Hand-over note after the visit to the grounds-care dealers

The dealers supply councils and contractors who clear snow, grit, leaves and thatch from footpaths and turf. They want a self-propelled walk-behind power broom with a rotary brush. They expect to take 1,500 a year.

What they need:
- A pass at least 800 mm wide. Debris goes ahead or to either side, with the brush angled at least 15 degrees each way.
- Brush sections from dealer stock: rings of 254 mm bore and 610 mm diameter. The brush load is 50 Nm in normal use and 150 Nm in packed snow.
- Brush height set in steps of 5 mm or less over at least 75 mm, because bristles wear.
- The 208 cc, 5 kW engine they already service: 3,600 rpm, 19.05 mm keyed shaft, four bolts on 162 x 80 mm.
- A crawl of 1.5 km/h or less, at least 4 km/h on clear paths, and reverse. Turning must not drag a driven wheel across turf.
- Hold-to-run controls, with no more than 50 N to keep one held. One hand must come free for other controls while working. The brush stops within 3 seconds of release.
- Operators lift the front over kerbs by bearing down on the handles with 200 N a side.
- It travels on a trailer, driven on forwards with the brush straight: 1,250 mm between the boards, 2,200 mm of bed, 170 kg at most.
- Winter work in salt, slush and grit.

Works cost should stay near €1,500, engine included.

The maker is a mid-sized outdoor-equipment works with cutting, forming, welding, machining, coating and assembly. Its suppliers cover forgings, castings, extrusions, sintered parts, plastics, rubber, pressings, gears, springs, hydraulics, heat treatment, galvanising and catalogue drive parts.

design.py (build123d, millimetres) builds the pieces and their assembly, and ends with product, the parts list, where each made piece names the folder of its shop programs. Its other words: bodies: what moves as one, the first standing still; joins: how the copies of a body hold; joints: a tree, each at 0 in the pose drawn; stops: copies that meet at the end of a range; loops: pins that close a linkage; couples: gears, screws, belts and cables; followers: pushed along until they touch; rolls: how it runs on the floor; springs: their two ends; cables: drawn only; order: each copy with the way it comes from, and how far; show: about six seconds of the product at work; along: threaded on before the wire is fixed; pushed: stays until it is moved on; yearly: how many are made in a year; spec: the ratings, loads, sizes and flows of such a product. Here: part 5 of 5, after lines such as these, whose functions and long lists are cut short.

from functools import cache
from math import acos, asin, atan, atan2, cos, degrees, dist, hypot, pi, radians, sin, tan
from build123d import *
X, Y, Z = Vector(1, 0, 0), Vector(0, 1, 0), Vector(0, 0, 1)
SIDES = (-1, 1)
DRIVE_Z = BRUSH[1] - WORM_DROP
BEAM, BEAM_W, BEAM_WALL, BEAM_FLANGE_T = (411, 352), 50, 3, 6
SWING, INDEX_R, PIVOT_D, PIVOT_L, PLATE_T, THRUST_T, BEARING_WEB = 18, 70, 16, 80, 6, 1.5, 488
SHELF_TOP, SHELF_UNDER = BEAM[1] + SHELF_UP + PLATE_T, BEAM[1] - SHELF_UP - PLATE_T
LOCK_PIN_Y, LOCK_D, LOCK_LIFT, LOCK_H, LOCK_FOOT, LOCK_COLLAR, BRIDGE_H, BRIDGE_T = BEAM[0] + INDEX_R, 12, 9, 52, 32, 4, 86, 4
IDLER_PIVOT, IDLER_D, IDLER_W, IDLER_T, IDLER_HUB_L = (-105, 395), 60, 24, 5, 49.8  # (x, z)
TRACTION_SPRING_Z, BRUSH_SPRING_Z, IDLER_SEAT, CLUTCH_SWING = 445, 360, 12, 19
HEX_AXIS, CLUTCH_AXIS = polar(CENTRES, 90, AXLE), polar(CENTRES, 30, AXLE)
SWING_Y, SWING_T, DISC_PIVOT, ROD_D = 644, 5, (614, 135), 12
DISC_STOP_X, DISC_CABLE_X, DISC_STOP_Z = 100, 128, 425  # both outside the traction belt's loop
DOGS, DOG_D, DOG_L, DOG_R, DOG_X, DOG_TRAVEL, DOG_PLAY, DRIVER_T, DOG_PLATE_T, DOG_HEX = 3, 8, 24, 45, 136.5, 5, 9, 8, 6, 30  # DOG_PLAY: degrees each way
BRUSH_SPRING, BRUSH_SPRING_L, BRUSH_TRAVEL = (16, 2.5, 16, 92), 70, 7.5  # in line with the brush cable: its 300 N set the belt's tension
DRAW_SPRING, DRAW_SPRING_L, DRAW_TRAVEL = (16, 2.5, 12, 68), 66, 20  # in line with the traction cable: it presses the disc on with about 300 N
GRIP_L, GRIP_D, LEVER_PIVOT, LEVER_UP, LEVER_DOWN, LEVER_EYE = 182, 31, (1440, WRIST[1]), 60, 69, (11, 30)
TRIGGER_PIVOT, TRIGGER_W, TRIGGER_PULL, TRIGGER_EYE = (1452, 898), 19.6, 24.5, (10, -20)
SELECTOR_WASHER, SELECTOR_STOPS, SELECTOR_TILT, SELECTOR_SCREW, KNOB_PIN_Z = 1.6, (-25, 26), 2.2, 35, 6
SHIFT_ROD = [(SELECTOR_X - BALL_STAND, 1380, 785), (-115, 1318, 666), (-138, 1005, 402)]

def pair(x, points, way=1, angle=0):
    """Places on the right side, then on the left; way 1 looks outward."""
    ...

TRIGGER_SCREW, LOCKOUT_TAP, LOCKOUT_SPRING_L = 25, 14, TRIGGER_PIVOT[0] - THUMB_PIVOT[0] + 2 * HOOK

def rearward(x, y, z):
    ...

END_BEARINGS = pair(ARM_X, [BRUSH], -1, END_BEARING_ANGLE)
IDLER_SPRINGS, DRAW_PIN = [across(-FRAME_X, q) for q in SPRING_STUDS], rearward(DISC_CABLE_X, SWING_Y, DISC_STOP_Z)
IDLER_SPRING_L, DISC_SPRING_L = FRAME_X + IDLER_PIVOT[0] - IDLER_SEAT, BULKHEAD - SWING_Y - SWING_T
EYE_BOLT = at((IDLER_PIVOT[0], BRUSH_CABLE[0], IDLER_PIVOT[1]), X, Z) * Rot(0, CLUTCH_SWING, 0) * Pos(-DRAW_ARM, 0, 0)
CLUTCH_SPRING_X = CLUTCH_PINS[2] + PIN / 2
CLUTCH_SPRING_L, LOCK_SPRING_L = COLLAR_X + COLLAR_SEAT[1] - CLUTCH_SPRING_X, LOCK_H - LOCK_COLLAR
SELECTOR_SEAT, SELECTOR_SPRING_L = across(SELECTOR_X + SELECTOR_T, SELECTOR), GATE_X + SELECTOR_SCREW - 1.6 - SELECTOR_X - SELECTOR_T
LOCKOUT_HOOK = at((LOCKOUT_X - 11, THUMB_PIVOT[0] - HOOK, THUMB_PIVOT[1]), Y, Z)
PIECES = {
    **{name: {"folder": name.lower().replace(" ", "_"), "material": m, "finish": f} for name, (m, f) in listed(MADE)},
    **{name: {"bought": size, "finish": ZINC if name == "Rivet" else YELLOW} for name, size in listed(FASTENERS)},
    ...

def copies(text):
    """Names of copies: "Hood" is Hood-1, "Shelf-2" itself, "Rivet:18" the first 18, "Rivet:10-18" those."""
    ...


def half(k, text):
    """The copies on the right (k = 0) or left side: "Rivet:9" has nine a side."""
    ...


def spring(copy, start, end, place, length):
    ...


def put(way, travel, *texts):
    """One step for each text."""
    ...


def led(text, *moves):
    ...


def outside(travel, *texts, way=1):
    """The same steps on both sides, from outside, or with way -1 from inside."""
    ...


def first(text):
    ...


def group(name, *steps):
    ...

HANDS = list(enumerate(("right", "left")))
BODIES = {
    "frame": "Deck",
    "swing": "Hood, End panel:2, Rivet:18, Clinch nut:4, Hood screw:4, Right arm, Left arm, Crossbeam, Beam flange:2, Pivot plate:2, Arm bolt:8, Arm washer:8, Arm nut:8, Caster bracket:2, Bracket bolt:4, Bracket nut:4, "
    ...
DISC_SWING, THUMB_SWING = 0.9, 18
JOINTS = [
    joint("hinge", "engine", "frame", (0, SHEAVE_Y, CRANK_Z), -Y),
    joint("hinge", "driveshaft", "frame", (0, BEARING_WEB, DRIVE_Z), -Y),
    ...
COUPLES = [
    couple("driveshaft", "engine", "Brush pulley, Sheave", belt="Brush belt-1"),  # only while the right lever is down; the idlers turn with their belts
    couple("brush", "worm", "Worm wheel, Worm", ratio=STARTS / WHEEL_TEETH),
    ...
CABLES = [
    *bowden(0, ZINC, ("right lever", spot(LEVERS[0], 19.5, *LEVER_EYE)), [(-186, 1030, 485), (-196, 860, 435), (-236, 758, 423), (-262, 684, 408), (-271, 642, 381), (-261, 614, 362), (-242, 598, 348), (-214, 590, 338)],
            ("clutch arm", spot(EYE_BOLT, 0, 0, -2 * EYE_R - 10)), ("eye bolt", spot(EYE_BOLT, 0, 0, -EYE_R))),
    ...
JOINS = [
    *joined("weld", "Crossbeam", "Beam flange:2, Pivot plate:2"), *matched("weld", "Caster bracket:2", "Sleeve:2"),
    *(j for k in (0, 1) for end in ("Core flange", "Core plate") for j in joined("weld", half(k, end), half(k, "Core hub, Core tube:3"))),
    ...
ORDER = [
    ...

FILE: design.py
    *(step for k, hand in HANDS for way in [X * SIDES[k]] for step in (
        *group(f"{hand} bracket", first(half(k, "Caster bracket")), put(way, 20, half(k, "Sleeve"))),
        *group(f"{hand} arm", first(f"{hand.title()} arm"), put(-way, 40, half(k, "End bearing, End bearing ring"), half(k, "End bolt:2")), put(way, 20, half(k, "End nut:2")),
               put(way, 60, f"@{hand} bracket"), put(-way, 35, half(k, "Bracket bolt:2")), led(half(k, "Bracket nut:2"), way * 19, Y * 70)),
        *put(way, 80, f"@{hand} arm"), *put(END_BEARINGS[k].y_axis.direction, 10, half(k, "End set screw")),
        *group(f"{hand} caster", first(half(k, "Post")), put(-Z, 60, half(k, "Caster stem, Caster fork, Caster wheel")), put(-Y, 45, half(k, "Stem bolt")), put(Y, 20, half(k, "Stem nut"))),
        *put(-Z, 260, f"@{hand} caster"))),
    *outside(40, "Arm bolt:4", way=-1), *outside(30, "Arm washer:4", "Arm nut:4"), *put(Z, 30, "Post cap:2"), *({"put": copies(half(k, "Wire lock pin, Bail")), "in_place": "opened"} for k, _ in HANDS),
    *group("hood", first("Hood"), outside(20, "End panel"), outside(20, "Clinch nut:2", way=-1), outside(20, "Rivet:9")),
    *put(Z, 400, "@hood"), *outside(20, "Hood screw:2"),
]
product = {
    "name": "Walk-behind power broom",
    "yearly": 1500,
    "pieces": PIECES,
    "bodies": {name: copies(text) for name, text in BODIES.items()},
    "joins": JOINS,
    "joints": JOINTS,
    "couples": COUPLES,
    "loops": [{"between": ["spider", "worm"], "at": [0, BEAM[0], DRIVE_Z + 15], "axis": [0, 0, 1]}, {"between": ["shift rod", "shift crank"], "at": list(SHIFT_ROD[2]), "type": "ball"}],
    "followers": [{"joint": "friction wheel", "between": copies("Friction hub, Shift crank"), "pushed": True}, {"joint": "lockout", "between": copies("Pawl-2, Lockout cam"), "toward": 1},
                  *({"joint": f"{hand} collar", "between": copies(half(k, "Dog collar, Steering crank")), "pushed": True} for k, hand in HANDS),
                  *({"joint": f"{hand} pinion", "between": [f"Dog plate-{k + 1}", f"Dog pin-{DOGS * k + 1}"], "pushed": True} for k, hand in HANDS)],

    "springs": [spring("Lock spring-1", "lock", "frame", Pos(0, LOCK_PIN_Y, SHELF_TOP + LOCK_COLLAR), LOCK_SPRING_L),
                spring("Idler spring-1", "frame", "tension arm", IDLER_SPRINGS[0], IDLER_SPRING_L), spring("Idler spring-2", "frame", "clutch arm", IDLER_SPRINGS[1], IDLER_SPRING_L),
                spring("Draw spring-1", "draw pin", "disc bracket", DRAW_PIN * Pos(0, 0, -DRAW_SPRING_L), DRAW_SPRING_L),
                spring("Brush spring-1", "clutch arm", "eye bolt", EYE_BOLT * Pos(0, 0, IDLER_T), BRUSH_SPRING_L),
                spring("Selector spring-1", "selector tilt", "frame", SELECTOR_SEAT, SELECTOR_SPRING_L), spring("Lockout spring-1", "frame", "lockout", LOCKOUT_HOOK, LOCKOUT_SPRING_L),
                spring("Disc spring-1", "disc bracket", "frame", rearward(DISC_STOP_X, SWING_Y + SWING_T, DISC_STOP_Z), DISC_SPRING_L),
                *(spring(f"Clutch spring-{k + 1}", "clutch shaft", f"{hand} collar", pair(CLUTCH_SPRING_X, [CLUTCH_AXIS])[k], CLUTCH_SPRING_L) for k, hand in HANDS)],
    "cables": CABLES,

    "stops": [*({"joint": "selector", "at": angle, "between": copies("Selector, Control plate")} for angle in SELECTOR_STOPS), {"joint": "disc bracket", "at": 0, "between": copies("Disc bracket, Stop screw")},
              {"joint": "selector tilt", "at": SELECTOR_TILT, "between": copies("Selector, Control plate")}, {"joint": "clutch arm", "at": 0, "between": copies("Brake pad, Brush pulley")},
              *({"joint": "swing", "at": s * SWING, "between": copies("Pivot plate, Mount plate")} for s in SIDES),
              *({"joint": f"{hand} {piece.lower()}", "at": angle, "between": copies(half(k, f"{piece}, {other}"))}
                for k, hand in HANDS for piece, end in (("Lever", LEVER_DOWN), ("Trigger", TRIGGER_PULL)) for angle, other in ((0, "Upper handle"), (end, "Grip")))],
    "spec": {"grams": 150000,
             "work": [{"drive": "right lever", "by": "hand", "out": "clutch arm", "travel": CLUTCH_SWING, "newtons": 13000},
                      {"drive": "thumb lever", "by": "finger", "out": "lock", "travel": LOCK_LIFT, "newtons": 5},
                      *({"drive": f"{hand} trigger", "by": "hand", "out": f"{hand} collar", "travel": DOG_TRAVEL, "newtons": 110} for _, hand in HANDS)],  # the pins' friction with 80 Nm on the wheel
             "loads": [*({"on": f"Grip-{k}", "newtons": 200, "way": [0, 0, -1]} for k in (1, 2)),  # the operator lifts the head over a kerb
                       {"joint": "brush", "newton_metres": 150}, *({"joint": f"{hand} wheel", "newton_metres": 80} for _, hand in HANDS),
                       {"joint": "hex shaft", "newton_metres": 13}]},  # pressed on with 300 N, the friction wheel slips above this
    "rolls": {"along": [0, -1, 0], "driven_by": "right wheel", "wheels": [[f"{hand} {j}", f"{piece}-{k + 1}"] for k, hand in HANDS for j, piece in (("wheel", "Tyre"), ("caster", "Caster wheel"))]},
    "order": ORDER,
    "show": [{"move": {"right lever": LEVER_DOWN}, "seconds": 0.4}, {"move": {"left lever": LEVER_DOWN}, "seconds": 0.4}, {"move": {"engine": 9720}, "seconds": 3, "steady": True},
             {"move": {"thumb lever": THUMB_SWING}, "seconds": 0.3}, {"move": {"swing": SWING}, "seconds": 1}, {"move": {"thumb lever": 0}, "seconds": 0.3}, {"move": {"engine": 14580, "swing": SWING}, "seconds": 1.5, "steady": True}],
}
